**Kick-off: self-propelled pallet stretch wrapper**

A group of public hospital supply depots is tendering for machines that wrap finished pallet loads where they stand. Many loads are too tall or too loosely stacked to be carried to a fixed wrapping station. We need a cart that drives round the load by itself and winds stretch film on it. We plan for 300 a year.

**Loads and film**
- Loads stand on EUR pallets (EN 13698-1, 1,200 x 800 mm) or larger ones, and are up to 2.0 m high.
- The film's lower edge must come down to 100 mm above the floor, to tie the load to its pallet.
- Film rolls are 500 mm wide on a 76 mm core, up to 250 mm across and 15 kg.
- The film must be stretched by at least 200%. It may pull with up to 150 N.
- A 2.0 m load on an EUR pallet is wrapped, up and down, within 4 minutes.

**Site**
- Indoors, on dry, level concrete, with 1.6 m of free floor round each load.
- Doors are 2.7 m high. The parking bay is 1.8 m long and 1.6 m wide.
- Mass without film is at most 400 kg, for the depots' tail lifts. A lift truck's fork, 125 x 40 mm, must find a pocket in the cart.
- It runs 7 hours between charges, and recharges within 12 hours from a 230 V, 16 A outlet.

**People**
- One person takes it from load to load.
- Staff walk in the same lanes. If the cart touches someone, it must stop before a hard part reaches them.
- Nothing that comes down may trap a foot.
- The tender calls for EN 415-6.

---

## What the load asks of the cart

The film pulls the cart toward the load. At the top of travel the film's middle is 1,990 mm up, so 150 N gives 299 N m of tipping moment. Cart and full roll weigh (330 + 15) x 9.81 = 3,384 N.

For the time limit, a lap round an EUR pallet is about 10 m of driving. Sixteen laps cover a 2.0 m load up and down at 250 mm of rise per lap. At 50 m/min that takes about 195 s.

## Four choices that fix the layout

| Choice | Taken | Alternative, and why it loses |
|---|---|---|
| Finding the way | A wheel on an arm feels the load and steers | Powered steering with distance sensors adds a motor and driver, and must read clear, shiny film |
| Driven wheels | Rear pair through a differential | A driven front wheel makes the feeler swing a motor and its cables |
| Lifting | Roller chain | A 24 x 5 screw needs 1,100 rpm for 5.5 m/min; over 1.9 m it whips at about 620 |
| Stretching | Two rollers geared together | A brake on the roll alone puts the whole stretching force on the load |

## Standing firm on three wheels

Three wheels always touch the floor. The wheelbase is 920 mm and the rear tyres' middles are 535 mm apart. Against 299 N m the weight needs an 88 mm lever to the tipping line, so the centre of mass must lie at least 316 mm behind the front wheel. The batteries' middle is 390 mm behind it, and the mast and carriage are further back. The film drags backward too, so the centre must also stay at least 88 mm ahead of the rear axle. A hard stop at 3.0 m/s² adds 0.31 of the centre's height to the first distance, and pulling away at 0.5 m/s² adds 0.05 of it to the second; the centre's place and height have yet to be worked out.

An 8 mm deck carries mast, batteries and covers. A box spine, the fork sleeve and two box beams run under it from steering head to axle.

## Steering by touch

The feeler runs 820 mm to the right of the front wheel and 404 mm ahead of it. At its lowest setting, 140 mm up, it meets the pallet's top boards. A spring turns the fork toward the load with an estimated 15 to 36 N m, so steering needs no motor. Running straight, that is 36 N m / 0.404 m, about 89 N at the feeler.

The fork turns in two 6206 bearings. At the 45 degree right lock the rear axle runs on a 920 mm radius. From 20 degrees of steering to the right a switch limits the cart to 50 m/min: 0.83² / 0.92 = 0.75 m/s², or 0.08 g. Tipping sideways is estimated at 0.24 g with a full roll at the top.

A tiller let go at the left lock brings about 53 J to the right stop. A 40 mm rubber buffer meets the feeler arm there; whether both bear the blow has to be worked out. The feeler could strike someone on the way, so a damper must slow the fork, yet let the feeler follow corners.

## Driving

The 400 W motor gives 1.44 N m at 2,650 rpm. Through 27:1 and losses that is 35 N m at the wheels, or 269 N, and 80 m/min. Rolling takes about 68 N and pulling away at 0.5 m/s² takes 172 N. If the film also drags with 150 N, the sum is 390 N, within the 769 N that the 100 N m peak gives.

## Lifting the film

The carriage, estimated at 54 kg, and a full roll need 677 N. The 200 W motor, 60:1 worm and 18-tooth sprocket give 35 N m / 36.6 mm = 957 N. The worm locks itself, a spring brake backs it, and an arrester rope rated at 100 kg holds carriage and roll, 69 kg, if the chain parts.

Four acetal rollers, 286 mm apart in height, run in two channels inside a 248 x 180 mm mast. Adjustable pads take the sideways load. Travel is 1,650 mm.

## Stretching the film

A 70-tooth gear on the slow roller drives a 20-tooth pinion on the fast one: 3.5 to 1, or 250% stretch. The film wraps the slow roller by 183 degrees for grip. The motor's 6.5 N m at a 38 mm radius gives 171 N.

A sprung dancer arm sets the feed. The fast roller delivers 76 m/min at most, so the controller holds the cart to 70 m/min while it wraps.

## Stopping for people

A polypropylene hoop on two spring strips runs round the nose and works four positive-break switches. They, the emergency stop and the gate switch drop all drives through a safety relay. Under the carriage hangs a loose plate. It switches after 1.5 mm of its 26 mm of travel, which leaves over 24 mm to stop from 92 mm/s.

## Power and cables

Two 12 V, 120 Ah batteries hold 2,880 Wh. Panel cables climb the mast in clamp strips. Three carriage cables hang in a loop, and a sheet keeps them off the chain.

## Pieces and processes

At 300 a year, laser, press brake, saw and lathe suit nearly every piece without dies.

| Pieces | Material | Process, and what it asks |
|---|---|---|
| Deck, skirts, mast foot, fork plates | S235, 3 to 12 mm | Laser; flat outlines |
| Spine, beams, fork sleeve, guide rails | S235 tube and channel | Sawn; mostly square ends |
| Mast sides, slide cheeks | S235, 3 and 5 mm | Laser and brake; straight bends |
| Covers | DC01, 1.5 to 2 mm | Laser, brake, rolls for the round nose |
| Head tube, steering hub | S355 | Turned; bores finished after welding, which distorts them |
| Feeler arm | S355 tube, 50 x 25 x 3 | Bent |
| Stretch rollers | S235 tube, TPU skin | Sawn, welded, glued |
| Gears | C45 | Hobbed |
| Film idlers | Aluminium 6061 | Turned |
| Guide rollers, core seats | Acetal | Turned from rod |
| Bumper hoop | PP, 6 mm | Cut, bent hot |

Bought: transaxle, gearmotors, wheels, bearings, chain, arrester, batteries, charger, drivers, switches and screen.

## Building and servicing

The chassis gets its axle, steering and bumper first. The mast is filled with slide, chain and cable clamps, then bolted down with six M12. The carriage is built on a bench and held to the slide by four screws. Electrics and covers follow.

The right panel comes off for the lift gearmotor and charger, the mast's front cover for chain and cables, and the hood for the batteries.

## Against the brief

The model below doesn't have the changes called for in this text yet. Scanner, damper, slot bands, second pocket, larger batteries, a lower roll and a wider foot plate hold up its release.

| Target | Verdict |
|---|---|
| EUR pallets and larger | To be tested; the rear wheel should clear an 800 mm load's corners by about 70 mm |
| 2.0 m load height | Met: film reaches 2,230 mm, where the upper limit switch stops the carriage |
| Film down to 100 mm | Not shown: the lower limit switch stops the carriage 10 mm above its buffers, with the roll's edge at 100 mm, but stretched film narrows and its edge rises; the switch's slots give only about 8 mm, so the narrowing has to be measured and the roll set lower to suit |
| Roll size and mass | Met: a 250 mm roll clears the gate by 12 mm, and the lift's 957 N exceeds the 677 N of carriage and roll |
| 200% stretch | Met by the gears, 250%; slip to be tested |
| 150 N pull | To be tested: sideways tipping holds at a steady pace; tipping in a hard stop, tipping backward and mast deflection have to be worked out |
| 4 minutes | To be tested; 195 s worked out |
| 1.6 m free floor | To be tested at corners; 1,375 mm along a side |
| 2.7 m doors | Met: 2,445 mm over the beacon |
| Parking bay | Met: 1,619 x 1,420 mm, tiller up, feeler at its right stop |
| 400 kg | To be weighed: 330 kg by estimate, before the larger batteries, second pocket and other changes add to it |
| Fork pocket | Met: 144 x 44 mm; balance on both forks to be tested |
| 7 hours | **Missed**: 380 W x 7 h drains 92% of the batteries, and lead-acid bears only 80%, or 6.1 h; 150 Ah ones, rated at 5 hours, are needed (74%), to be tested, and are larger and heavier |
| 12 hour recharge | To be tested: 7.4 h at 15 A, plus the taper |
| One person | To be tested: holding the cart straight by the folded tiller takes about 58 N at its grip (36 N m / 0.62 m); if staff can't keep that up between loads, the fork needs a catch |
| Stop on touch | **Missed** |
| Feet | **Missed**: a full roll overhangs the loose plate by 83 mm and comes down to 100 mm, where ISO 13854 asks 120 mm for a foot; the plate must reach under roll and gate, and then be tested |
| EN 415-6 | Not met yet: the stop on touch, the feet and the open mast slots stand against it; to be assessed once they are mended |

The missed stop on touch is serious. The brake gives 5 N m x 27 / 0.13 m = 1,040 N, or 3.0 m/s². From 70 m/min the cart needs 0.23 m plus reaction time, or 0.30 m from the drive's full 80 m/min, and the hoop stands only about 160 mm ahead of the front tyre. At 50 m/min in a turn it isn't enough either. The cart's track must be kept clear of people. Since staff share the lanes, a safety laser scanner must slow the cart near them until it can stop within the hoop's give, and stop it before the feeler, which runs ahead of the hoop and outside it, reaches them; that speed, the scanner's fields and a place where fork and feeler arm don't blind it have to be worked out.

Other weak spots are the deep battery discharge, the single fork pocket, and the two open mast slots, 26 mm wide, which fingers can enter. The cart could tip off one fork, so a second pocket must let both carry it, with the centre of mass between them; the rear tyres leave no room for it behind the first, so both places have to be worked out. A band running with the carriage must close each slot, which takes room in the mast.

design.py (build123d, millimetres) builds the pieces and their assembly, and ends with product, the parts list, where each made piece names the folder of its shop programs. Its other words: bodies: what moves as one, the first standing still; joins: how the copies of a body hold; joints: a tree, each at 0 in the pose drawn; stops: copies that meet at the end of a range; couples: gears, screws, belts and cables; followers: pushed along until they touch; rolls: how it runs on the floor; springs: their two ends; cables: drawn only; order: each copy with the way it comes from, and how far; show: about six seconds of the product at work; along: threaded on before the wire is fixed; carries: the load of its use; yearly: how many are made in a year; spec: the ratings, loads, sizes and flows of such a product; drives: what moves each axis; tools: tool points with their payload. Part 1 of 5:

FILE: design.py
"""Self-propelled pallet stretch wrapper. The nose points to -x and the load stands on the +y side."""
import math
from functools import cache

from build123d import *


X, Y, Z = Vector(1, 0, 0), Vector(0, 1, 0), Vector(0, 0, 1)
SIDES = (-1, 1)
TIGHT = 0.02  # a bearing's outer ring in its seat, N7
CLINCH = {4: (5.4, 7.9, 2), 5: (6.4, 8.7, 2), 6: (8.7, 11, 4)}  # self-clinching nuts: hole, body, height
CLEAR = {3: 3.4, 4: 4.5, 5: 5.5, 6: 6.6, 8: 9, 10: 11, 12: 13.5}  # ISO 273, medium
BUTTON = {4: (7.6, 2.2, 2.5), 5: (9.5, 2.75, 3), 6: (10.5, 3.3, 4)}  # ISO 7380: head, height, key


def polar(r, degrees, centre=(0, 0)):
    return (centre[0] + r * math.cos(math.radians(degrees)), centre[1] + r * math.sin(math.radians(degrees)))


def ahead(r, degrees, x=0):
    """A point so many degrees to the right of straight ahead."""
    return polar(r, 180 - degrees, (x, 0))


# ---- Chassis
HALF, NOSE_X, SEAM_X, REAR_X = 310, -548, -315, 138  # the nose is a half circle about NOSE_X
DECK_Z, DECK_T = 288, 8
UNDER = DECK_Z - DECK_T
AXLE_X, WHEEL_D, WHEEL_W, HUB_Y, HUB_L = 10, 260, 75, 226, 56
AXLE_Z = WHEEL_D / 2
RAIL_T, RAIL_Z, RAIL_END, RAIL_WRAP = 5, 210, -170, 27
SKIRT_T, SKIRT_Z, SKIRT_X, SKIRT_TIP, ARCH_R = 3, 120, -525, -660, 137
SKIRT_Y = HALF - RAIL_T
SLEEVE = (150, 50, 3)  # box tube for a lift truck's fork of up to 125 x 40
POCKET_X, POCKET_W, POCKET_Z = -257, SLEEVE[0] - 2 * SLEEVE[2], UNDER - SLEEVE[1] + SLEEVE[2]  # the windows are flush with its bore
SLEEVE_L = 2 * (SKIRT_Y - SKIRT_T)
SPINE = (60, 40, 4)
BEAM, BEAM_Y = (50, 100, 3), 180
BEAM_X = POCKET_X + SLEEVE[0] / 2
BEAM_L = REAR_X - SKIRT_T - BEAM_X
PAD_T, PAD_HOLES, AXLE_FOOT = 12, 70, 10
PAD_Z = UNDER - BEAM[1] - PAD_T
TAB, TAB_T, TAB_HOLE = 30, 5, 18  # angle 30 x 30 x 5
HOOD_TABS_X, PANEL_TABS_X, PANEL_TAB_Z, REAR_TAB_Y, BULKHEAD_TABS_Y = (-520, -370), (-260, 60), 600, 230, (-270, 290)
BATTERY, BATTERY_X, TIE_X = (175, 410, 215), (-607.5, -432.5), (-712, -328)
TRAY, TRAY_T, FOAM = (360, 420, 30), 2, (300, 20, 3)  # the foam takes up the batteries' tolerance
BATTERY_TOP = DECK_Z + TRAY_T + BATTERY[2]

# ---- Bumper
POD_Z, POD_TOP, POD_T, POD_R, POD_INNER = 55, 172, 3, 100, -262
POD = [(-808, -362), (-690, -398), (-522, -307.7)]
POD_ANGLE = math.degrees(math.atan2(POD[1][1] - POD[0][1], POD[1][0] - POD[0][0]))
HOOP_Z, HOOP_H, HOOP_T, HOOP_NOSE, HOOP_LAP = 117, 82, 6, -1188, 10
HOOP_RADII, HOOP_RIGHT = (120, 290, 180), [(-800, SKIRT_Y + 11), (HOOP_NOSE, 60)]
STRIP = (-90, 79, 70, 2)  # front, back, height, thickness
STRIP_GAP, STRIP_ROOT = 3, 56  # a spacer stands each strip off its wall, so that it bends both ways
STRIP_HOLES, HOOP_HOLES = [(68, -22), (68, 22)], [(-30, 0), (-70, 0)]
BUMPER_ENDS = [Pos(*POD[0], HOOP_Z) * Rot(0, 0, POD_ANGLE), Pos(SKIRT_TIP, SKIRT_Y, HOOP_Z) * Rot(180, 0, 0)]
# At each strip one switch is held in and lets go when the strip bends 0.5 outward; the other opens when it bends 0.5 inward.
# A push of 40 to 115 N, square to the hoop anywhere along it, opens one of the four.
SWITCH_X, SWITCH_Z, SWITCH_PLATE, SWITCH_L, SWITCH_TIP = 16, (-15, 15), (4, 79, 64, 6), 55, 4  # M12 x 1; each is set by its thread
POD_CAP, POD_CAP_AT = 68, (38, 42)  # the cover over the left switches
SENSOR, SENSOR_HOLES, SENSOR_NOSE, SENSOR_FACE = (50, 25, 25), (-10, 10), -32, -22  # block proximity switch

# ---- Steering, tiller and feeler
KING_X, STEER_ANGLE = -910, 22
LEFT_LOCK, RIGHT_LOCK = 70, 45  # on the right lock the rear axle turns on a radius of 920
FRONT_D, FRONT_W, FORK_GAP, FORK_T = 180, 50, 56, 8
CROWN_Z, CROWN_T = 188, 12
CROWN_TOP = CROWN_Z + CROWN_T
HEAD_D, HEAD_Z, HEAD_L = 76, 240, 90
HEAD_TOP = HEAD_Z + HEAD_L
KING_BEARING, HEAD_BORE = (30, 62, 16), 56  # 6206
HUB_H, KING_END = 30, 25
CLEVIS_Z, CLEVIS_T, CLEVIS_GAP, CLEVIS_W, CLEVIS_H = HEAD_TOP + HUB_H, 5, 52, 58, 120  # its corners pass the hood by 9
CLEVIS_NOSE = 48  # it carries the front stop
TILLER, TILLER_WALL, PIVOT_Z, ELBOW_Z, LEAN, TILLER_L = 50, 2.5, 430, 645, 47, 528
# The post leans on the upper stop, and the spring's short leg on the lower. Folded, the post lies on the front stop, with the grip 620 ahead of the kingpin.
FOLD, TILLER_STOP, TILLER_TAIL = 100, (16, 50), 13
COIL_WIRE, COIL_R, COIL_TURNS, COIL_PITCH, COIL_LEGS, ARBOR_D = 5, 18, 7, 5.3, (36, 80), 28
COIL_LEAN = math.degrees(math.atan((TILLER / 2 - TILLER_WALL - COIL_WIRE / 2 - COIL_R) / COIL_LEGS[1]))
COIL_SPLAY = math.degrees(math.asin((TILLER - COIL_WIRE) / 2 / math.hypot(COIL_R, COIL_LEGS[0])) - math.atan(COIL_R / COIL_LEGS[0]))
GRIP_D, GRIP_WALL, GRIP_AT, GRIP_DROP, GRIP_R, GRIP_HALF = 20, 1.5, 510, 110, 40, 175
TILLER_OUTLET = 560
PIN_D, PIN_H = 16, 35  # the left steering stop
POST_R, POST_ANGLE, POST_H, PEG_R, PEG_ANGLE, SPRING_Z = 130, 82, 51, 64, -100, 220
ANCHOR = ahead(560, 170, KING_X)
LEFT_STOP = ahead(PEG_R, PEG_ANGLE - LEFT_LOCK - 2 * math.degrees(math.asin(PIN_D / 2 / PEG_R)), KING_X)
CORNER_ANGLE, SLOW_FROM, VANE_W, VANE_T = POST_ANGLE + RIGHT_LOCK, 20, 36, 4  # the vane covers the switch from 20 degrees of steering to the lock
CORNER_SENSOR = Pos(*ahead(POST_R - SENSOR_FACE, CORNER_ANGLE, KING_X), UNDER) * Rot(0, 0, 180 - CORNER_ANGLE) * Rot(180, 0, 0)
# The feeler runs 820 to the right of the front wheel and 400 ahead of it: it reaches 90 further before its dead centre, and the rear wheel passes the corners of an 800 load by 70.
ARM, ARM_ANGLE, ARM_START, ARM_ELBOW, ARM_KINK, KINK_R = (25, 50, 3), 77, 95, 480, 27, 125
FOREARM_L, ARM_KNEE, ARM_RISE, ARM_SLOPE, ARM_R = 460, 110, 140, 35, 75
ARM_BUFFER, ARM_BUFFER_R, BUFFER_POST_Z = (40, 40), 330, 150  # the right steering stop; it catches the arm when the tiller is let go
FEELER_D, FEELER_W, FEELER_Z, FEELER_HUB = 320, 90, 140, 70  # at its lowest it runs on the top boards of an EN 13698-1 pallet; it can be set 100 higher
CLAMP, CLAMP_H, CLAMP_SCREWS, SPINDLE_D = 50, 60, (-16, 16), 24
ARM_Z = CROWN_Z - ARM[0] / 2

# ---- Hood and body
TOP_Z, SLOPE, SKIN = 722, 6.5, 2
COS_SLOPE = math.cos(math.radians(SLOPE))
BODY_X, CHAMFER_X, CHAMFER_Z = SEAM_X + 2, 100, 665
PULL, PULL_X, PULL_Z = (100, 28), -412, 502
HOOD_WAY = 18  # the angle of the notch for the tiller's cable
CLIP, CLIP_HOLE = Pos(*ahead(293, HOOD_WAY, NOSE_X), DECK_Z) * Rot(0, 0, 180 - HOOD_WAY), (0, 11)
HATCH, HATCH_X = (170, 180), -430
LID_X, LID_RISE, LID_L, LID_W, LID_T, LID_TOP, LID_SKIRT, LID_NOSE, LID_AJAR = -553, 13, 330, 220, 1.5, 14, 11.5, 26, 4.5
LID_NOTCH = (70, 16)  # for the fingers
BRACKET, BRACKET_T, BRACKET_HOLES = (-15, 75, 38, 36), 3, (10, 55)
BRACKET_Y = LID_W / 2 + 1.6
MAIN_SWITCH_AT, INLET_AT = (-198, -205), (-172, -62)
LOCK_X, LOCK_Z, LOCK_HOLES = -252, 520, (-30, -85)
HINGE_AT, HINGE_Z, DOOR_OPEN = (REAR_X + 9, -HALF + 1), (360, 585), 105

# ---- Mast and lift
MAST_X0, MAST_X1, MAST_Y, MAST_T, MAST_TOP = -93, 155, 90, 3, 2350
FOOT_T, CAP_T = 10, 6
MAST_Z = DECK_Z + FOOT_T
MAST_L = MAST_TOP - CAP_T - MAST_Z
FRONT_LIP, REAR_LIP, STRIP_Y, STRIP_DEPTH = 55, 58, 32, 55  # the chain runs behind the strip; the two slots beside it are open
MAST_BOLTS = [(x, s * 120) for x in (-100, -30, 105) for s in SIDES]
TRACK, TRACK_X = (60, 30, 4), 118  # channel
RUNG_Z, RUNG_T, COVER_Z, COVER_HOLES = (440, 900, 1400, 1740, 2120), 5, 716, (780, 1280, 1780, 2300)
RUNG_X = MAST_X0 + MAST_T + RUNG_T
DIVIDER_Y, DIVIDER_T, DIVIDER_X, DIVIDER_Z, DIVIDER_FOOT, DIVIDER_SCREW = 22.5, 1.5, 84, (420, 2200), 1, 10  # it keeps the hanging cables from the chain
DIVIDER_WAY = (-61, RUNG_Z[2] + 52)
RISERS = {"upper limit": (-66, 4), "stop": (-59, 6), "screen": (-52, 5), "buttons": (-45, 5), "beacon": (-38, 4), "film motor": (-28, 8), "carriage": (-18, 7), "gate": (-9, 5)}  # the cables up the mast: y, diameter
RISER_X, COMB, COMB_SCREW = RUNG_X + 13, (20, -72, -3, 16), -38  # depth, from y, to y, height
LUG, LUG_X, LUG_HOLES = (160, 22, 15), -2, (-60, 60)
LUG_Y = MAST_Y - MAST_T - LUG[1] / 2
LIFT, BUFFER_H = 1650, 20
SLIDE_H = MAST_L - LIFT - 2 * BUFFER_H
SLIDE_Z = MAST_Z + BUFFER_H + SLIDE_H / 2
CHEEK_Y, CHEEK_T, CHEEK_X, CHEEK_WING, ROLLER_DZ, BOLT_DZ, BOLT_Y = 50, 5, 60, 126, 143, 95, 112
BRIDGE_X, BRIDGE_T, BRIDGE_H, BRIDGE_Z = 90, 6, 60, (480, 640)
SLIDE_STOP = (30, 13, 6)  # flush with each end of a cheek, so that a buffer is met on its whole face
GUIDE_D, GUIDE_W, GUIDE_Y, GUIDE_BEARING = 51.2, 18, 66, (12, 32, 10)  # 6201
SIDE_PAD, SIDE_PAD_DZ, SIDE_PAD_Y = (30, 10, 33), 95, MAST_Y - MAST_T - TRACK[2] - 0.3  # diameter, thickness, stud; each is screwed out to 0.3 from its rail's web
TONGUE_X, TONGUE_H, ROPE_X = -5, 60, 42  # the left cheek's tongue works the limit switches and takes the arrester's rope
ARRESTER, ARRESTER_AT, ARRESTER_HOLES, ROPE_EYE = (90, 36, 100), (-39, -46), (-30, 30), (22, 8, 45)
BEACON, BEACON_AT, BEACON_HOLES = (60, 95), (-20, 42), (-20, 20)
CHAIN_PITCH, CHAIN_TEETH, CHAIN_SPAN, CHAIN_X, CHAIN_Z = 12.7, 18, 149, 36, 375  # ISO 606 08B-1
CHAIN_R = CHAIN_PITCH / 2 / math.sin(math.pi / CHAIN_TEETH)
IDLER_Z = CHAIN_Z + CHAIN_SPAN * CHAIN_PITCH
YOKE_GAP, YOKE_T, YOKE_TOP, YOKE_HOLES = 68, 8, 58, (-13, 13)
WORM_HOLES = [(x, z) for x in (-35, 35) for z in (-58, 80)]
LIMIT_X, LIMIT_Z, LIMIT_SLOT = 15, TONGUE_H / 2 - 10, 20  # they switch 10 before the buffers, and are set in slots
LIMITS = [Pos(LIMIT_X + SENSOR_FACE, -MAST_Y + MAST_T, z) * Rot(-90, 0, 180) for z in (SLIDE_Z - LIMIT_Z, SLIDE_Z + LIFT + LIMIT_Z)]
CUP_D, CUP_H, CUP_SPIGOT, CUP_PCD, CUP_BEARING = 70, 11, (48, 4), 59, (20, 42, 12)  # 6004
CUP_HOLES = [polar(CUP_PCD / 2, a) for a in (90, 210, 330)]

# ---- Control box and electrics
BOX, BOX_T, BOX_X, BOX_Z = (250, 450, 95), 1.5, 30, 1510
SCREEN, SCREEN_CUT, SCREEN_Z = (208, 152), (192, 138), 112
GAUGE_AT, STOP_AT, KEY_AT, START_AT, ESTOP_AT = (-48, -25), (48, -25), (-48, -102), (48, -102), (0, -179)
BUTTON_HOLE = 22.3  # IEC 60947-5-1
BOX_BOLTS, BOX_SCREWS, BOX_INLET = [(x, z) for x in (-85, 20) for z in (-190, 190)], (-80, 80), (-55, -40)
PANEL_Y, PANEL, PANEL_T, PANEL_FEET = -153, (-300, 120, 345), 4, (-270, -90, 90)
BOARD, BOARD_AT, BOARD_HOLES = (150, 100), (30, 570), [(x, y) for x in (-70, 0, 70) for y in (-45, 45)]
PLUGS = {"supply": (-54, -40), "relay": (-36, -40), "lift driver": (-16, -40), "traction driver": (17, -40), "film driver": (37, -40), "beacon": (54, -40), "yaw": (-64, -16), "tiller": (-64, -2), "corner": (-64, 12),
         "lower limit": (-56, 40), "upper limit": (-38, 40), "screen": (-17, 40), "buttons": (17, 40), "carriage": (38, 40), "lift encoder": (58, 40)}
UNITS = {"Traction driver": ((40, 350), 130, 76, 40), "Lift driver": ((-75, 450), 100, 70, 32), "Film driver": ((55, 450), 100, 70, 32), "Safety relay": ((-110, 570), 70, 90, 70),
         "Contactor": ((-245, 470), 70, 56, 62), "Fuse": ((-235, 570), 80, 30, 26), "Control fuse": ((-262, 400), 56, 24, 24), "Bus bars": ((-150, 350), 130, 70, 22),
         "Charger fuse": ((-250, 612), 56, 24, 24), "Yaw sensor": ((-262, 360), 56, 36, 24)}  # place, screw spacing, height, depth
DRIVER_STUDS = [(-33, -22, 8), (-18, -22, 8), (-3, -22, 8), (12, -22, 8), (26, 20, 14), (30, -22, 10)]  # minus, plus, motor, motor, signal plug, brake plug
STUDS = {"Traction driver": [(-45, -22, 10), (-27, -22, 10), (-9, -22, 10), (9, -22, 10), (36, 20, 14), (36, -22, 12)], "Lift driver": DRIVER_STUDS, "Film driver": DRIVER_STUDS,
         "Safety relay": [(x, 34, 10) for x in (-21, -7, 7, 21)] + [(x, -34, 10) for x in (-18, 0, 18)], "Contactor": [(-15, 12, 14), (15, 12, 14), (0, -18, 10)], "Fuse": [(-22, 0, 14), (22, 0, 14)], "Control fuse": [(-12, 0, 10), (12, 0, 10)],
         "Bus bars": [(x, y, 10) for y in (18, -18) for x in range(-45, 46, 18)], "Charger fuse": [(-12, 0, 10), (12, 0, 10)], "Yaw sensor": [(8, 0, 12)]}  # x, y, diameter
PLATE_WAYS, EARTH_AT, SHELL_EARTH = [(-172, 500), (-160, 420)], (-172, 0), (-50, 520)
CHARGER_AT, CHARGER_HOLES = (-190, 222), [(x, y) for x in (-105, 105) for y in (-39, 39)]
GROMMETS = {"Deck": (24, DECK_T), "Bulkhead": (56, SKIN), "Plate": (50, PANEL_T), "Box": (36, MAST_T + 2.5), "Carriage": (26, 6), "Back": (28, 4), "Divider": (32, DIVIDER_T), "Tiller": (11, TILLER_WALL)}  # hole, wall
DECK_WAYS = [(-155, 120), (-590, 250), (-600, -250), ahead(215, CORNER_ANGLE, KING_X)]  # cable holes

# ---- Film carriage
# Seen from above, the film leaves the roll clockwise and runs anticlockwise round the gate idler, 183 degrees clockwise round the slow roller, anticlockwise round the
# fast roller, clockwise round the dancer and anticlockwise round the exit idler. The dancer swings between 45 and 145 N of pull, and pays out 66 of film.
BACK_X, BACK_T, LEFT_Y, RIGHT_Y, END_X, SLOT = 196, 4, -138, 168, 395, (258, 343)
FLOOR_Z, FLOOR_T, ROOF_Z, PLATE_T, HEAD_COVER_Z, CARRIAGE_TOP, COVER_T = 78, 8, 631, 6, 635, 733, 1.5
FLOOR_UNDER, ROOF_TOP = FLOOR_Z - FLOOR_T, ROOF_Z + PLATE_T
MODULE, BIG_TEETH, SMALL_TEETH, GEAR_Z, GEAR_W, GEAR_BORE = 2, 70, 20, 645, 16, 15  # 3.5:1, 250% stretch
GEAR_HUB = 11
MESH = MODULE * (BIG_TEETH + SMALL_TEETH) / 2
SLOW, FAST_ANGLE, MOTOR_ANGLE = (290, -30), 57, 57 + 12 * 360 / BIG_TEETH
FAST, MOTOR = polar(MESH, FAST_ANGLE, SLOW), polar(MESH, MOTOR_ANGLE, SLOW)
MOTOR_HOLES = [polar(32, a, MOTOR) for a in (45, 135, 225, 315)]
ROLLER_D, ROLLER_TUBE, ROLLER_Z, ROLLER_L, SHAFT_D = 76, (66, 2), 88, 512, 25
SHAFT_Z = FLOOR_UNDER + CUP_SPIGOT[1] - CUP_BEARING[2] - 0.5
ARM_LOW, ARM_HIGH, ARM_T = FLOOR_Z + 4, ROOF_Z - 9, 4
IDLER_D, IDLER_BORE, IDLER_BEARING = 32, 24, (10, 26, 8)  # 6000
IDLER_LOW, IDLER_L = ARM_LOW + ARM_T + 2, ARM_HIGH - ARM_LOW - ARM_T - 4
GATE_PIVOT, GATE_IDLER, GATE_OPEN, GATE_TIP = (381, 78), (311, -83), 90, 18  # the gate's idler shuts in behind the slow roller
BUSH_L, BUSH_FLANGE, SHAFT_TIP = 9.5, 3.8, 6  # the pivot shafts' tips find their bushes from 4 off
GATE_STOP, HANDLE_Z, HANDLE_Y = (GATE_PIVOT[0] + 18, GATE_PIVOT[1] + 18), 515, (-115, -19)
DANCER_PIVOT, DANCER_L, DANCER_ARM, DANCER_SWING, EXIT = (242, 128), 68, 40, 30, (360, 140)
DANCER_REST = DANCER_SWING / 2
DANCER_IDLER = polar(DANCER_L, DANCER_ARM, DANCER_PIVOT)
CAM_Z, CAM_T, CAM_TAIL, CAM_W, CAM_PIN = 641, 10, 38, 16, X.rotate(Axis.Z, 60)
CAM_STOPS = [polar(math.hypot(30, CAM_W / 2 + 3), -90 + s * (DANCER_REST + math.degrees(math.atan((CAM_W / 2 + 3) / 30))), DANCER_PIVOT) for s in SIDES]
DANCER_ANCHOR, HOOK_Z = (356, 102), 664
LEDGE, LEDGE_Y, LEDGE_SCREWS = (20, 50, 30), (-68, 122), (-16, 16)  # each has a dowel between its screws
ROLL_AT, ROLL_D, ROLL_Z, ROLL_L, CORE = (306, -270), 152, 90, 500, (76, 90)  # there is room for a roll of 250
CRUSH_Z, CRUSH_AT, CRUSH_PIN = 28, [(215, 145), (356, 106), (346, -20), (225, -95)], (10, 16, 2.5)  # shank, head, its height
CRUSH_LIFT = FLOOR_UNDER - CUP_H - BUTTON[5][1] - CRUSH_Z - SKIN  # it switches at 1.5, and the braked carriage runs on by 6
ACTUATOR, ACTUATOR_AT, ACTUATOR_HOLES = (30, 24, 16), (GATE_IDLER[0] - GATE_TIP - 2, -114), (10, 22)
GATE_SWITCH = Pos(ACTUATOR_AT[0] + SENSOR_NOSE, ACTUATOR_AT[1], ROOF_Z) * Rot(0, 180, 0)
DANCER_SENSOR = Pos(DANCER_PIVOT[0] + 29 - SENSOR_NOSE, 133, ROOF_TOP)  # the cam stands 5.3 to 2.7 from its nose
CRUSH_SENSOR, CRUSH_SENSOR_L = Pos(277, 35, FLOOR_UNDER - 10), 75  # M18 x 1, amid the pins
LOOM_INLET, LOOMS, CLAMP_REACH = (42, 700), {"film motor": 7, "carriage": -1, "gate": -8}, 25  # the hanging cables and their offsets
LOOM_SLIT, LOOM_WAY, JUNCTION_AT, EYE_AT, HEAD_TAB_Y = (23, 8.5), (220, -114), (350, -116), (292, 143), -20
HEAD_SCREWS = [(218, 665), (218, 710)]
LEAD_D, LEAD_RUN = 3, 20  # the crush switch's and the film encoder's leads, and their straight run into a clip
LEAD_Z = (CRUSH_SENSOR.position.Z + CRUSH_SENSOR_L + 30, ROOF_Z - 300)
LEAD_CLIPS = [Pos(BACK_X + BACK_T, SLOW[1], z) * Rot(0, 90, 90) for z in LEAD_Z]  # they keep the leads off the slow roller


def top_z(x):
    """The height of the sloping top of hood and body."""
    return TOP_Z + x * math.tan(math.radians(SLOPE))


def facing(at, way, x=None):
    """A place whose z points along way."""
    return Location(Plane(at, x_dir=x, z_dir=way))


def point(place, x=0, y=0, z=0):
    return (place * Pos(x, y, z)).position


# ---- Features that many pieces use

def block(x0, x1, y0, y1, z0, z1, mode=Mode.ADD):
    with Locations(((x0 + x1) / 2, (y0 + y1) / 2, (z0 + z1) / 2)):
        Box(abs(x1 - x0), abs(y1 - y0), abs(z1 - z0), mode=mode)


def bosses(points, way, d, length, mode=Mode.ADD):
    with Locations(*[facing(p, way) for p in points]):
        Cylinder(d / 2, length, align=(Align.CENTER, Align.CENTER, Align.MIN), mode=mode)


def holes(points, way, d, depth):
    bosses(points, way, d, depth, Mode.SUBTRACT)


def pierce(points, d):
    """Round holes in the sketch that is being drawn."""
    with Locations(*points):
        Circle(d / 2, mode=Mode.SUBTRACT)


def window(at, w, h, r):
    with Locations(at):
        RectangleRounded(w, h, r, mode=Mode.SUBTRACT)


def trace(corners):
    """Lines and arcs through corners (point, radius)."""
    edges, last = [], corners[0][0]
    for (a, _), (b, r), (c, _) in zip(corners, corners[1:], corners[2:]):
        back, on = (a - b).normalized(), (c - b).normalized()
        half = math.radians(back.get_angle(on)) / 2
        enter, leave = b + back * r / math.tan(half), b + on * r / math.tan(half)
        if (enter - last).length > 1e-6:
            edges.append(Edge.make_line(last, enter))
        if r:
            edges.append(Edge.make_three_point_arc(enter, b + (back + on).normalized() * (r / math.sin(half) - r), leave))
        last = leave
    return edges + [Edge.make_line(last, corners[-1][0])]


def outline(*corners):
    """A face inside corners (x, y) or (x, y, radius); the first is sharp."""
    return Face(Wire(trace([(Vector(c[0], c[1]), c[2] if len(c) > 2 else 0) for c in (*corners, corners[0])])))


def folded(points, t, radii):
    """The section of bent sheet: points are the corners of one face, the metal lies to its left, radii are inside."""
    p = [Vector(*q) for q in points]
    ways = [(b - a).normalized() for a, b in zip(p, p[1:])]
    left = [Z.cross(w) for w in ways]
    near, far = [(p[0], 0)], [(p[0] + left[0] * t, 0)]
    for k, r in enumerate(radii if isinstance(radii, tuple) else [radii] * (len(p) - 2)):
        turns_left = ways[k].cross(ways[k + 1]).Z > 0
        near.append((p[k + 1], r + t * turns_left))
        far.append((p[k + 1] + (left[k] + left[k + 1]) * t / (1 + left[k].dot(left[k + 1])), r + t * (not turns_left)))
    return Face(Wire(trace([*near, (p[-1], 0), (p[-1] + left[-1] * t, 0), *far[::-1], near[0]])))


def flange(a, b, out, up, t, r, height):
    """Folds a wall up from the edge a to b of a sheet's outer face."""
    a, b = Vector(a), Vector(b)
    section = Plane(a, x_dir=out, z_dir=out.cross(up)) * folded([(-1, 0), (r + t, 0), (r + t, height)], t, r)
    extrude(section, (b - a).length, dir=(b - a).normalized())


def pan(length, width, height, t, ways=(X, -X, Y, -Y)):
    """A sheet on z = 0 with walls folded up, whose corners all but close."""
    edge = lambda way, size: size / 2 - 2 * t * (way in ways)
    x0, x1, y0, y1 = -edge(-X, length), edge(X, length), -edge(-Y, width), edge(Y, width)
    block(x0, x1, y0, y1, 0, t)
    grow = lambda way: (t - 0.3) * (way in ways)
    for way in ways:
        if way.X:
            x = x1 if way.X > 0 else x0
            flange((x, y0, 0), (x, y1, 0), way, Z, t, t, height)
            block(x + way.X * t, x + way.X * 2 * t, y0 - grow(-Y), y1 + grow(Y), 3 * t, height)
        else:
            y = y1 if way.Y > 0 else y0
            flange((x0, y, 0), (x1, y, 0), way, Z, t, t, height)
            block(x0 - grow(-X), x1 + grow(X), y + way.Y * t, y + way.Y * 2 * t, 3 * t, height)


def turned(*corners, mode=Mode.ADD):
    """Revolves corners (diameter, z) or (diameter, z, chamfer) about z."""
    p, points = [Vector(c[0] / 2, c[1]) for c in corners], []
    for k, c in enumerate(corners):
        points += [p[k] + (p[j] - p[k]).normalized() * c[2] for j in (k - 1, (k + 1) % len(p))] if len(c) > 2 else [p[k]]
    revolve(Plane.XZ * outline(*[(q.X, q.Y) for q in points]), Axis.Z, mode=mode)


def box_section(w, h, wall):
    with BuildSketch() as section:
        RectangleRounded(w, h, 2 * wall)
        RectangleRounded(w - 2 * wall, h - 2 * wall, wall, mode=Mode.SUBTRACT)
    return section.sketch


def hexagon(across, z0, z1, mode=Mode.ADD):
    extrude(Pos(0, 0, z0) * outline(*[polar(across / math.sqrt(3), a) for a in range(0, 360, 60)]), z1 - z0, dir=Z, mode=mode)


def key_shape(w, length):
    with BuildSketch() as shape:
        SlotOverall(length, w, rotation=90)
    return shape.sketch


KEYS = {15: (5, 5, 3), 18: (6, 6, 3.5), 20: (6, 6, 3.5), 25: (8, 7, 4)}  # DIN 6885: width, height, depth in the shaft


def key_seat(d, z, length):
    w, _, depth = KEYS[d]
    extrude(Plane.YZ.offset(d / 2 - depth) * Pos(0, z) * key_shape(w, length), depth + 1, dir=X, mode=Mode.SUBTRACT)


def keyway_reach(d):
    return d / 2 + KEYS[d][1] - KEYS[d][2] + 0.3


def keyway(d, z0, z1):
    block(0, keyway_reach(d), -KEYS[d][0] / 2, KEYS[d][0] / 2, z0, z1, Mode.SUBTRACT)


# ---- Chassis

def sensor_holes(place):
    return [point(place, x) for x in SENSOR_HOLES]


def plan(points):
    return [(p.X, p.Y) for p in points]


@cache
def make_deck():
    with BuildPart() as deck:
        with BuildSketch():
            add(outline((NOSE_X, -HALF), (REAR_X, -HALF), (REAR_X, -MAST_Y, 3), (MAST_X1, -MAST_Y, 3), (MAST_X1, MAST_Y, 3), (REAR_X, MAST_Y, 3), (REAR_X, HALF), (NOSE_X, HALF)))
            with Locations((NOSE_X, 0)):
                Circle(HALF)
            add(outline((-800, 47), (KING_X - 47, 47, 47), (KING_X - 47, -47, 47), (-800, -47)))
            pierce([(KING_X, 0)], HEAD_D + 0.4)
            pierce(MAST_BOLTS, CLEAR[12])
            pierce([ANCHOR], 10.3)
            pierce(plan([point(CLIP, *CLIP_HOLE)]), 4)
            pierce(DECK_WAYS, GROMMETS["Deck"][0])
            pierce(plan(sensor_holes(CORNER_SENSOR)), CLEAR[4])
            pierce([(x, 0) for x in TIE_X], 8)
            pierce([(x, PANEL_Y - 18) for x in PANEL_FEET], 6)
            pierce([EARTH_AT] + [(CHARGER_AT[0] + x, CHARGER_AT[1] + y) for x, y in CHARGER_HOLES], 6)
        extrude(amount=DECK_T)
    return deck.part


@cache
def make_fork_sleeve():
    with BuildPart() as sleeve:
        extrude(box_section(*SLEEVE), SLEEVE_L)
    return sleeve.part


SPINE_START = 23
SPINE_L = POCKET_X - SLEEVE[0] / 2 - KING_X


@cache
def make_spine():
    with BuildPart() as spine:
        extrude(Plane.YZ.offset(SPINE_START) * box_section(*SPINE), SPINE_L - SPINE_START, dir=X)
        holes([(0, 0, -SPINE[1])], Z, HEAD_D + 0.2, 2 * SPINE[1])  # coped to the head tube
        holes([(LEFT_STOP[0] - KING_X, LEFT_STOP[1], -SPINE[1] / 2)], Z, 10.3, SPINE[2])
    return spine.part


@cache
def make_axle_beam():
    with BuildPart() as beam:
        extrude(Plane.YZ * box_section(*BEAM), BEAM_L, dir=X)
    return beam.part


@cache
def make_axle_pad():
    with BuildPart() as pad:
        with BuildSketch():
            RectangleRounded(PAD_HOLES + 50, BEAM[0] - 6, 3)
            pierce([(s * PAD_HOLES / 2, 0) for s in SIDES], 10)
        extrude(amount=PAD_T)
    return pad.part


@cache
def make_skirt():
    with BuildPart() as skirt:
        with BuildSketch():
            add(outline((SKIRT_X, UNDER), (SKIRT_X, POD_TOP), (SKIRT_TIP, POD_TOP), (SKIRT_TIP, 80), (SKIRT_X, 80, 10), (SKIRT_X + 40, SKIRT_Z, 10), (REAR_X, SKIRT_Z), (REAR_X, UNDER)))
            pierce([(AXLE_X, AXLE_Z)], 2 * ARCH_R)
            window((POCKET_X, POCKET_Z + 40), POCKET_W, 80, SLEEVE[2])
            pierce([(SKIRT_TIP + x, HOOP_Z + z) for x, z in STRIP_HOLES], CLEAR[6])
            pierce([(SKIRT_TIP + SWITCH_X, HOOP_Z + z) for z in SWITCH_Z], 15)
        extrude(amount=SKIRT_T)
    return skirt.part


@cache
def make_rear_skirt():
    with BuildPart() as skirt:
        with BuildSketch():
            add(outline((-HUB_Y + 6, UNDER), (-HUB_Y + 6, SKIRT_Z, 10), (HUB_Y - 6, SKIRT_Z, 10), (HUB_Y - 6, UNDER)))
        extrude(amount=SKIRT_T)
    return skirt.part


def pocket_notch():
    extrude(Plane.XZ * outline((POCKET_X - POCKET_W / 2, UNDER + 5), (POCKET_X - POCKET_W / 2, POCKET_Z, SLEEVE[2]), (POCKET_X + POCKET_W / 2, POCKET_Z, SLEEVE[2]), (POCKET_X + POCKET_W / 2, UNDER + 5)), HALF + 5, both=True, mode=Mode.SUBTRACT)


@cache
def make_left_rail():
    corner = (NOSE_X - HALF * math.tan(math.radians(RAIL_WRAP / 2)), -HALF)
    tip = polar(NOSE_X - corner[0] + 5, 180 - RAIL_WRAP, corner)
    with BuildPart() as rail:
        extrude(Pos(0, 0, RAIL_Z) * folded([tip, corner, (RAIL_END, -HALF)], RAIL_T, HALF - RAIL_T), UNDER - RAIL_Z, dir=Z)
        pocket_notch()
    return rail.part


@cache
def make_right_rail():
    with BuildPart() as rail:
        block(NOSE_X, RAIL_END, SKIRT_Y, HALF, RAIL_Z, UNDER)
        pocket_notch()
    return rail.part


@cache
def make_head_tube(spare=0):
    """spare: what the lathe leaves on the bearing seats, which are bored after welding."""
    seat, width = KING_BEARING[1] - TIGHT - 2 * spare, KING_BEARING[2]
    with BuildPart() as tube:
        turned((seat, 0, 0.5 + spare), (HEAD_D, 0, 1), (HEAD_D, HEAD_L, 1), (seat, HEAD_L, 0.5 + spare), (seat, HEAD_L - width), (HEAD_BORE, HEAD_L - width), (HEAD_BORE, width), (seat, width))
    return tube.part


@cache
def make_stop_pin():
    with BuildPart() as pin:
        turned((0, -4), (10, -4, 0.5), (10, 0), (PIN_D, 0), (PIN_D, PIN_H, 1), (0, PIN_H))
    return pin.part


def hook_post(height, hook):
    with BuildPart() as post:
        turned((0, -6), (10, -6, 0.5), (10, 0), (PIN_D, 0), (PIN_D, hook - 2.5), (PIN_D - 6, hook - 2.5), (PIN_D - 6, hook + 2.5), (PIN_D, hook + 2.5), (PIN_D, height, 1), (0, height))
    return post.part


@cache
def make_spring_post():
    return hook_post(POST_H, SPRING_Z - CROWN_TOP)


@cache
def make_spring_anchor():
    return hook_post(UNDER - SPRING_Z + 10, UNDER - SPRING_Z)


@cache
def make_buffer_post():
    with BuildPart() as post:
        extrude(box_section(*SPINE), UNDER - BUFFER_POST_Z)
        holes([(0, 0, ARM_Z - BUFFER_POST_Z)], Y, CLEAR[8], SPINE[1])
    return post.part


@cache
def make_cover_tab():
    """Its upright leg faces -x."""
    with BuildPart() as tab:
        extrude(Plane.XZ * outline((0, 0), (TAB, 0), (TAB, TAB_T), (TAB_T, TAB_T), (TAB_T, TAB), (0, TAB)), TAB / 2, both=True)
        holes([(0, 0, TAB_HOLE)], X, 5, TAB_T)
    return tab.part


@cache
def make_battery_tray():
    with BuildPart() as tray:
        pan(*TRAY, TRAY_T)
    return tray.part


@cache
def make_battery_bar():
    with BuildPart() as bar:
        with BuildSketch():
            add(outline((TIE_X[0] - 11, 0), (TIE_X[0] - 11, -20, 4), (TIE_X[1] + 11, -20, 4), (TIE_X[1] + 11, 20, 4), (TIE_X[0] - 11, 20, 4)))
            pierce([(x, 0) for x in TIE_X], CLEAR[8])
        extrude(amount=6)
    return bar.part


# ---- Bumper

@cache
def make_pod_wall():
    end = BUMPER_ENDS[0]
    inward = point(end, y=1) - point(end)
    with BuildPart() as wall:
        extrude(Pos(0, 0, POD_Z) * folded(POD, POD_T, POD_R), POD_TOP - POD_Z, dir=Z)
        holes([point(end, x, 0, z) for x, z in STRIP_HOLES], inward, CLEAR[6], POD_T)
        holes([point(end, SWITCH_X, 0, z) for z in SWITCH_Z], inward, 15, POD_T)
    return wall.part


POD_FRONT = 95
POD_HATCH = BUMPER_ENDS[0] * Pos(*POD_CAP_AT, POD_TOP + POD_T - HOOP_Z)


@cache
def make_pod_top():
    inner = point(BUMPER_ENDS[0], 0, POD_T + POD_FRONT)
    with BuildPart() as top:
        with BuildSketch():
            add(outline(POD[0], (*POD[1], POD_R + POD_T), (SKIRT_X - 0.2, POD[2][1] - 1.7), (SKIRT_X - 0.2, POD_INNER, 5), (inner.X, POD_INNER, 5)))
            pierce(plan([point(POD_HATCH)]), 6)
            with Locations(*plan([point(POD_HATCH, s * 17) for s in SIDES])):
                SlotOverall(40, 18, rotation=90 + POD_ANGLE, mode=Mode.SUBTRACT)
        extrude(amount=POD_T)
    return top.part


@cache
def make_pod_cap():
    with BuildPart() as cap:
        with BuildSketch():
            Circle(POD_CAP / 2)
            pierce([(0, 0)], CLEAR[6])
        extrude(amount=POD_T)
    return cap.part


@cache
def make_pod_front():
    with BuildPart() as front:
        with BuildSketch():
            add(outline((0, POD_Z), (POD_FRONT, POD_Z, 10), (POD_FRONT, POD_TOP), (0, POD_TOP)))
        extrude(amount=POD_T)
    return front.part


@cache
def make_bumper_spring():
    front, back, height, t = STRIP
    with BuildPart() as strip:
        with BuildSketch():
            with Locations(((front + back) / 2, 0)):
                RectangleRounded(back - front, height, 5)
            pierce(STRIP_HOLES + HOOP_HOLES, CLEAR[6])
        extrude(amount=t)
    return strip.part


@cache
def make_strip_spacer():
    _, back, height, _ = STRIP
    with BuildPart() as spacer:
        with BuildSketch():
            with Locations(((STRIP_ROOT + back) / 2, 0)):
                RectangleRounded(back - STRIP_ROOT, height, 5)
            pierce(STRIP_HOLES, CLEAR[6])
        extrude(amount=STRIP_GAP)
    return spacer.part


@cache
def make_switch_plate():
    front, back, height, t = SWITCH_PLATE
    with BuildPart() as plate:
        with BuildSketch():
            with Locations(((front + back) / 2, 0)):
                RectangleRounded(back - front, height, 5)
            pierce(STRIP_HOLES, CLEAR[6])
            pierce([(SWITCH_X, z) for z in SWITCH_Z], 12)
        extrude(amount=t)
    return plate.part


@cache
def make_bumper_hoop():
    left, right = [point(end, -HOOP_LAP, -STRIP_GAP - STRIP[3] - HOOP_T) for end in BUMPER_ENDS]
    corner = (HOOP_NOSE, left.Y + (HOOP_NOSE - left.X) * math.tan(math.radians(POD_ANGLE)))
    with BuildPart() as hoop:
        extrude(Pos(0, 0, HOOP_Z) * folded([(right.X, right.Y), *HOOP_RIGHT, corner, (left.X, left.Y)], HOOP_T, HOOP_RADII), HOOP_H / 2, both=True)
        for end in BUMPER_ENDS:
            holes([point(end, x, 0, z) for x, z in HOOP_HOLES], point(end) - point(end, y=1), CLEAR[6], 15)
    return hoop.part


# ---- Steering

ARM_WAY = Rot(0, 0, 180 - ARM_ANGLE)
KING_KEY = (HEAD_TOP + HUB_H / 2 - CROWN_TOP, 25)


@cache
def make_fork_crown():
    with BuildPart() as crown:
        with BuildSketch():
            add(outline((42, 0), (42, -50, 10), (*polar(PEG_R + 18, -68), 10), (*polar(PEG_R + 18, -92), 10), (-44, -44, 8), (-44, 40, 20),
                        (*ahead(175, ARM_ANGLE - 10), 8), (*ahead(175, ARM_ANGLE + 12), 8), (42, 44, 8)))
            pierce([(0, 0)], 30.3)
            pierce([ahead(POST_R, POST_ANGLE), ahead(PEG_R, PEG_ANGLE)], 10.3)
        extrude(amount=CROWN_T)
    return crown.part


@cache
def make_corner_vane():
    inner, outer, lead, trail = POST_R - VANE_W / 2 + 2, POST_R + VANE_W / 2 + 2, CORNER_ANGLE - SLOW_FROM, POST_ANGLE - 7
    with BuildPart() as vane:
        with BuildSketch():
            add(outline(ahead(POST_R, lead), (*ahead(outer, lead), 3), (*ahead(outer, trail), 6), (*ahead(inner, trail), 6), (*ahead(inner, lead), 3)))
            pierce([ahead(POST_R, POST_ANGLE)], PIN_D + 0.2)
        extrude(amount=-VANE_T)
    return vane.part


@cache
def make_fork_leg():
    with BuildPart() as leg:
        with BuildSketch():
            add(outline((-38, CROWN_Z - FRONT_D / 2), (-20, -22, 20), (20, -22, 20), (38, CROWN_Z - FRONT_D / 2)))
            pierce([(0, 0)], 12.5)
        extrude(amount=FORK_T)
    return leg.part


@cache
def make_kingpin():
    d, collar, top = KING_BEARING[0], HEAD_Z - CROWN_TOP, CLEVIS_Z - 1 - CROWN_TOP
    step = HEAD_TOP - 1 - CROWN_TOP
    with BuildPart() as pin:
        turned((0, -8), (d, -8, 1), (d, 0), (39, 0), (39, collar, 0.5), (d, collar), (d, step, 1), (KING_END - 0.02, step), (KING_END - 0.02, top, 1), (12, top), (12, top - 32), (0, top - 32))
        key_seat(KING_END, *KING_KEY)
    return pin.part


@cache
def make_kingpin_spacer():
    """It takes the kingpin screw's clamp from one inner ring to the other, past the balls."""
    bore, length = KING_BEARING[0] + 0.3, HEAD_L - 2 * KING_BEARING[2]
    with BuildPart() as spacer:
        turned((bore, 0, 0.5), (38, 0, 0.5), (38, length, 0.5), (bore, length, 0.5))
    return spacer.part


@cache
def make_steering_hub(spare=0):
    """spare: what the lathe leaves in the bore, which is finished after welding."""
    bore = KING_END - 2 * spare
    with BuildPart() as hub:
        turned((bore, 0, 0.5 + spare), (39, 0), (39, 2), (44, 2), (44, HUB_H, 0.5), (bore, HUB_H, 0.5 + spare))
        keyway(KING_END, 0, HUB_H)
    return hub.part


@cache
def make_clevis_floor():
    with BuildPart() as floor:
        with BuildSketch():
            Rectangle(CLEVIS_W - 2, CLEVIS_GAP)
            pierce([(0, 0)], CLEAR[12])
        extrude(amount=CLEVIS_T)
    return floor.part


@cache
def make_clevis_cheek():
    pivot, front, back = PIVOT_Z - CLEVIS_Z, -CLEVIS_W / 2, CLEVIS_W / 2
    with BuildPart() as cheek:
        with BuildSketch():
            add(outline((back, 0), (back, CLEVIS_H), (5, CLEVIS_H, 5), (front, pivot + 17, 10), (-CLEVIS_NOSE, pivot - 28, 8), (-CLEVIS_NOSE, pivot - 44, 8), (front, 0)))
            pierce([(0, pivot)], 12)
        extrude(amount=CLEVIS_T)
    return cheek.part


@cache
def make_tiller_stop():
    with BuildPart() as stop:
        block(-CLEVIS_GAP / 2, CLEVIS_GAP / 2, *TILLER_STOP, 0, 6)
    return stop.part


@cache
def make_tiller_pin():
    half = CLEVIS_GAP / 2 + CLEVIS_T + 0.2
    with BuildPart() as pin:
        turned((6, -half), (11.95, -half, 0.5), (11.95, half, 0.5), (6, half), (6, half - 18), (0, half - 18), (0, 18 - half), (6, 18 - half))
    return pin.part


@cache
def make_coil_arbor():
    with BuildPart() as arbor:
        turned((12.5, -21), (ARBOR_D, -21, 0.5), (ARBOR_D, 21, 0.5), (12.5, 21))
    return arbor.part


@cache
def make_tiller_spring():
    width, r = COIL_TURNS * COIL_PITCH, COIL_WIRE / 2
    foot = Vector(COIL_R, -width / 2, 0).rotate(Axis.Y, COIL_LEAN)
    with BuildPart() as spring:
        bosses([(0, -width / 2 - r, 0)], Y, 2 * (COIL_R + r + 0.02), width + 2 * r)
        holes([(0, -width, 0)], Y, 2 * (COIL_R - r - 0.02), 2 * width)
        bosses([Vector(COIL_R, width / 2 - 0.02, 0).rotate(Axis.Y, -COIL_SPLAY)], -Z.rotate(Axis.Y, -COIL_SPLAY), COIL_WIRE, COIL_LEGS[0])
        bosses([foot + Y * 0.02], Z.rotate(Axis.Y, COIL_LEAN), COIL_WIRE, COIL_LEGS[1])
    return spring.part


POST_L = ELBOW_Z - PIVOT_Z
COIL_FOOT = Rot(0, -COIL_SPLAY, 0) * Pos(COIL_R, COIL_TURNS * COIL_PITCH / 2, -COIL_LEGS[0])


@cache
def make_tiller_post():
    with BuildPart() as post:
        extrude(Pos(0, 0, -TILLER_TAIL) * box_section(TILLER, TILLER, TILLER_WALL), POST_L + TILLER_TAIL + 20)
        split(bisect_by=Plane((0, 0, POST_L), z_dir=Z.rotate(Axis.Y, LEAN / 2)), keep=Keep.BOTTOM)
        holes([(0, -TILLER, 0)], Y, 12.1, 2 * TILLER)
        holes([(0, 0, TILLER_OUTLET - PIVOT_Z)], Y, GROMMETS["Tiller"][0], TILLER)
    return post.part


@cache
def make_tiller_neck():
    with BuildPart() as neck:
        extrude(Pos(0, 0, -20) * box_section(TILLER, TILLER, TILLER_WALL), TILLER_L + 20)
        split(bisect_by=Plane((0, 0, 0), z_dir=Z.rotate(Axis.Y, -LEAN / 2)), keep=Keep.TOP)
        holes([(-TILLER, 0, TILLER_L - 14)], X, CLEAR[4], 2 * TILLER)
    return neck.part


GRIP_L = GRIP_HALF - TILLER / 2


@cache
def make_grip_loop():
    path = Wire(trace([(Vector(0, 0, 0), 0), (Vector(GRIP_L, 0, 0), GRIP_R), (Vector(GRIP_L, -GRIP_DROP, 0), GRIP_R), (Vector(0, -GRIP_DROP, 0), 0)]))
    with BuildPart() as loop:
        with BuildSketch(Plane.YZ):
            Circle(GRIP_D / 2)
            Circle(GRIP_D / 2 - GRIP_WALL, mode=Mode.SUBTRACT)
        sweep(path=path)
    return loop.part


DRIVE_BUTTONS = (-11, 11)


@cache
def make_button_plate():
    half = TILLER / 2 + 1.5
    with BuildPart() as plate:
        extrude(Plane.XZ * folded([(half, -24), (half, 3), (-half, 3), (-half, -24)], 1.5, 1.5), 36, both=True)
        holes([(-TILLER, 0, -14)], X, CLEAR[4], 2 * TILLER)
        holes([(0, y, 0) for y in DRIVE_BUTTONS], Z, 12.2, 4)
    return plate.part


ARM_RUN = ARM_RISE / math.tan(math.radians(ARM_SLOPE))
ARM_END = FOREARM_L - CLAMP / 2
FOREARM = Pos(ARM_ELBOW, 0, 0) * Rot(0, 0, ARM_KINK)


@cache
def make_feeler_arm():
    """Bent forward in plan beyond the steering buffer, then cranked up over the feeler."""
    section, middle = box_section(ARM[1], ARM[0], ARM[2]), ARM_KNEE / 2 + 10
    elbow = trace([(Vector(ARM_START, 0, 0), 0), (point(FOREARM), KINK_R), (point(FOREARM, middle), 0)])
    crank = trace([(point(FOREARM, x, 0, z), r) for x, z, r in ((middle, 0, 0), (ARM_KNEE, 0, ARM_R), (ARM_KNEE + ARM_RUN, ARM_RISE, ARM_R), (ARM_END, ARM_RISE, 0))])
    with BuildPart() as arm:
        sweep(Plane.YZ.offset(ARM_START) * section, path=Wire(elbow))
        sweep(FOREARM * (Plane.YZ.offset(middle) * section), path=Wire(crank))
    return arm.part


@cache
def make_spindle_clamp():
    with BuildPart() as clamp:
        Box(CLAMP, CLAMP + 10, CLAMP_H)
        Hole(SPINDLE_D / 2 + 0.1)
        holes([(0, 0, z) for z in CLAMP_SCREWS], X, 10, CLAMP)
    return clamp.part


@cache
def make_feeler_spindle():
    """A washer on its top rests on the clamp at the lowest setting."""
    top = ARM_Z + ARM_RISE + CLAMP_H / 2 - FEELER_Z + FEELER_HUB / 2
    with BuildPart() as spindle:
        turned((10, 0.5), (19.97, 0.5, 1), (19.97, FEELER_HUB), (SPINDLE_D, FEELER_HUB), (SPINDLE_D, top, 1), (10, top), (10, top - 30), (0, top - 30), (0, 30), (10, 30))
    return spindle.part


def coil(outer, wire, length):
    with BuildPart() as spring:
        turned((outer - 2 * wire, 0), (outer, 0), (outer, length), (outer - 2 * wire, length))
    return spring.part


def hooks(a, b, reach):
    """The ends of a tension spring whose hooks lie so far behind the middles of two posts."""
    along = (b - a).normalized() * reach
    return a - along, b + along


STEER = Pos(KING_X, 0, 0) * Rot(0, 0, -STEER_ANGLE)
STEER_HOOKS = hooks(Vector(*ANCHOR, SPRING_Z), point(STEER, *ahead(POST_R, POST_ANGLE), SPRING_Z), 7)
STEER_COIL = (32, 4, (STEER_HOOKS[1] - STEER_HOOKS[0]).length)


@cache
def make_steering_spring():
    return coil(*STEER_COIL)


# ---- Hood and body

TOP = Pos(0, 0, TOP_Z) * Rot(0, -SLOPE, 0)


def nose_plan(half, centre, back):
    return outline((back, half), (centre - half, half, half), (centre - half, -half, half), (back, -half))


@cache
def make_hood_wall():
    with BuildPart() as wall:
        extrude(Pos(0, 0, DECK_Z) * nose_plan(HALF, NOSE_X, SEAM_X), TOP_Z - DECK_Z, dir=Z)
        extrude(Pos(0, 0, DECK_Z) * nose_plan(HALF - SKIN, NOSE_X, SEAM_X + 1), TOP_Z, dir=Z, mode=Mode.SUBTRACT)
        split(bisect_by=Plane(TOP * Pos(0, 0, -SKIN)), keep=Keep.BOTTOM)
        holes([(x, -HALF, DECK_Z + TAB_HOLE) for x in HOOD_TABS_X], Y, CLEAR[6], 2 * HALF)
        block(PULL_X - PULL[0] / 2 + 4, PULL_X + PULL[0] / 2 - 4, -HALF, HALF, PULL_Z - PULL[1] / 2 + 3, PULL_Z + PULL[1] / 2 - 3, Mode.SUBTRACT)
        holes([(NOSE_X, 0, DECK_Z + 5)], Vector(*ahead(1, HOOD_WAY)), 16, HALF + 1)
    return wall.part


@cache
def make_hood_top():
    with BuildPart() as top:
        with BuildSketch():
            add(nose_plan(HALF, (NOSE_X - HALF) / COS_SLOPE + HALF, SEAM_X / COS_SLOPE - 0.3))
            window((HATCH_X, 0), *HATCH, 12)
            pierce([(LID_X + x, s * (BRACKET_Y + 24)) for x in BRACKET_HOLES for s in SIDES], CLEAR[5])
        extrude(amount=-SKIN)
    return top.part

@cache
def make_lid():
    """Its pivot is the y axis."""
    bend, half = 2 * LID_T, LID_W / 2
    with BuildPart() as lid:
        block(-LID_NOSE, LID_L - bend, -half + bend, half - bend, LID_TOP - LID_T, LID_TOP)
        for s in SIDES:
            flange((-LID_NOSE, s * (half - bend), LID_TOP), (LID_L - bend, s * (half - bend), LID_TOP), Y * s, -Z, LID_T, LID_T, LID_TOP + LID_SKIRT)
        flange((LID_L - bend, bend - half, LID_TOP), (LID_L - bend, half - bend, LID_TOP), X, -Z, LID_T, LID_T, LID_TOP + LID_SKIRT - 1)
        extrude(Plane.XZ * outline((-LID_NOSE, LID_TOP - bend - 1), (-6, -LID_SKIRT), (-LID_NOSE, -LID_SKIRT)), LID_W, both=True, mode=Mode.SUBTRACT)
        holes([(0, -half, 0)], Y, 6.3, LID_W)
        with BuildSketch(Plane.YZ.offset(LID_L)):
            with Locations((0, -LID_SKIRT)):
                RectangleRounded(LID_NOTCH[0], 2 * LID_NOTCH[1], 8)
        extrude(amount=-LID_T, mode=Mode.SUBTRACT)
    return lid.part


def lid_bracket(side):
    front, back, foot, height = BRACKET
    with BuildPart() as bracket:
        extrude(Plane.YZ.offset(front) * folded([(0, height), (0, 0), (side * foot, 0)][::side], BRACKET_T, BRACKET_T), back - front, dir=X)
        holes([(x, side * 24, 0) for x in BRACKET_HOLES], Z, CLEAR[5], BRACKET_T)
        holes([(0, 0, LID_RISE)], Y * side, 6.3, BRACKET_T)
    return bracket.part


@cache
def make_left_lid_bracket():
    return lid_bracket(-1)


@cache
def make_right_lid_bracket():
    return lid_bracket(1)


BODY = [(REAR_X, DECK_Z), (REAR_X, CHAMFER_Z), (CHAMFER_X, top_z(CHAMFER_X)), (BODY_X, top_z(BODY_X)), (BODY_X, DECK_Z)]
BULKHEAD_WAYS = [(-225, 555), (240, 420)]
PANEL_SCREWS = [(x, DECK_Z + TAB_HOLE) for x in PANEL_TABS_X] + [(x, PANEL_TAB_Z) for x in (BODY_X + SKIN + TAB_HOLE, REAR_X - SKIN - TAB_HOLE)]


@cache
def make_body_shell():
    down = point(TOP, z=-1) - point(TOP)
    with BuildPart() as shell:
        extrude(Plane.XZ * folded(BODY, SKIN, 4), HALF - SKIN, both=True)
        extrude(TOP * Pos(0, 0, 1) * outline((150, -MAST_Y - 2), (150, MAST_Y + 2), (MAST_X0 - 4, MAST_Y + 2), (MAST_X0 - 4, -MAST_Y - 2)), 6, dir=down, mode=Mode.SUBTRACT)
        block(0, MAST_X1, -MAST_Y - 2, MAST_Y + 2, DECK_Z, 800, Mode.SUBTRACT)
        holes([(REAR_X, s * REAR_TAB_Y, DECK_Z + TAB_HOLE) for s in SIDES], -X, CLEAR[6], SKIN)
        holes([(BODY_X, *SHELL_EARTH)] + [(BODY_X, y, DECK_Z + TAB_HOLE) for y in BULKHEAD_TABS_Y], X, CLEAR[6], SKIN)
        holes([(BODY_X, y, z) for y, z in BULKHEAD_WAYS], X, GROMMETS["Bulkhead"][0], SKIN)
        holes([point(TOP, *MAIN_SWITCH_AT)], down, BUTTON_HOLE, SKIN)
        holes([point(TOP, *INLET_AT)], down, 40, SKIN)
        holes([point(TOP, INLET_AT[0] + s * 32, INLET_AT[1]) for s in SIDES], down, CLEAR[4], SKIN)
    return shell.part


def side_outline(bottom):
    return outline((REAR_X, bottom), (*BODY[1], 6), (*BODY[2], 6), (*BODY[3], 6), (BODY_X, bottom))


@cache
def make_right_panel():
    """It comes off for the lift gearmotor and the charger."""
    with BuildPart() as panel:
        with BuildSketch():
            add(side_outline(DECK_Z))
            pierce(PANEL_SCREWS, CLEAR[6])
            with Locations((-170, 380), (-170, 590)), GridLocations(16, 1, 12, 1):
                SlotOverall(60, 6, rotation=90, mode=Mode.SUBTRACT)  # vents for the charger
        extrude(amount=SKIN)
    return panel.part


@cache
def make_side_door():
    """Its outer face lies on z = 0, and the inside is -z."""
    low = DECK_Z + 3 + 2 * SKIN
    with BuildPart() as door:
        with BuildSketch():
            add(side_outline(low))
            pierce([(LOCK_X, LOCK_Z)], BUTTON_HOLE)
            pierce([(LOCK_X, LOCK_Z + z) for z in LOCK_HOLES], CLEAR[4])
        extrude(amount=-SKIN)
        flange((BODY_X + 12, low, 0), (REAR_X - 12, low, 0), -Y, -Z, SKIN, SKIN, 18)
    return door.part


# ---- Mast and lift

LIFT_CUP = facing((CHAIN_X, -MAST_Y, CHAIN_Z), -Y, Z)
BOX_PLACE = facing((BOX_X, -MAST_Y, BOX_Z), -Y, X)
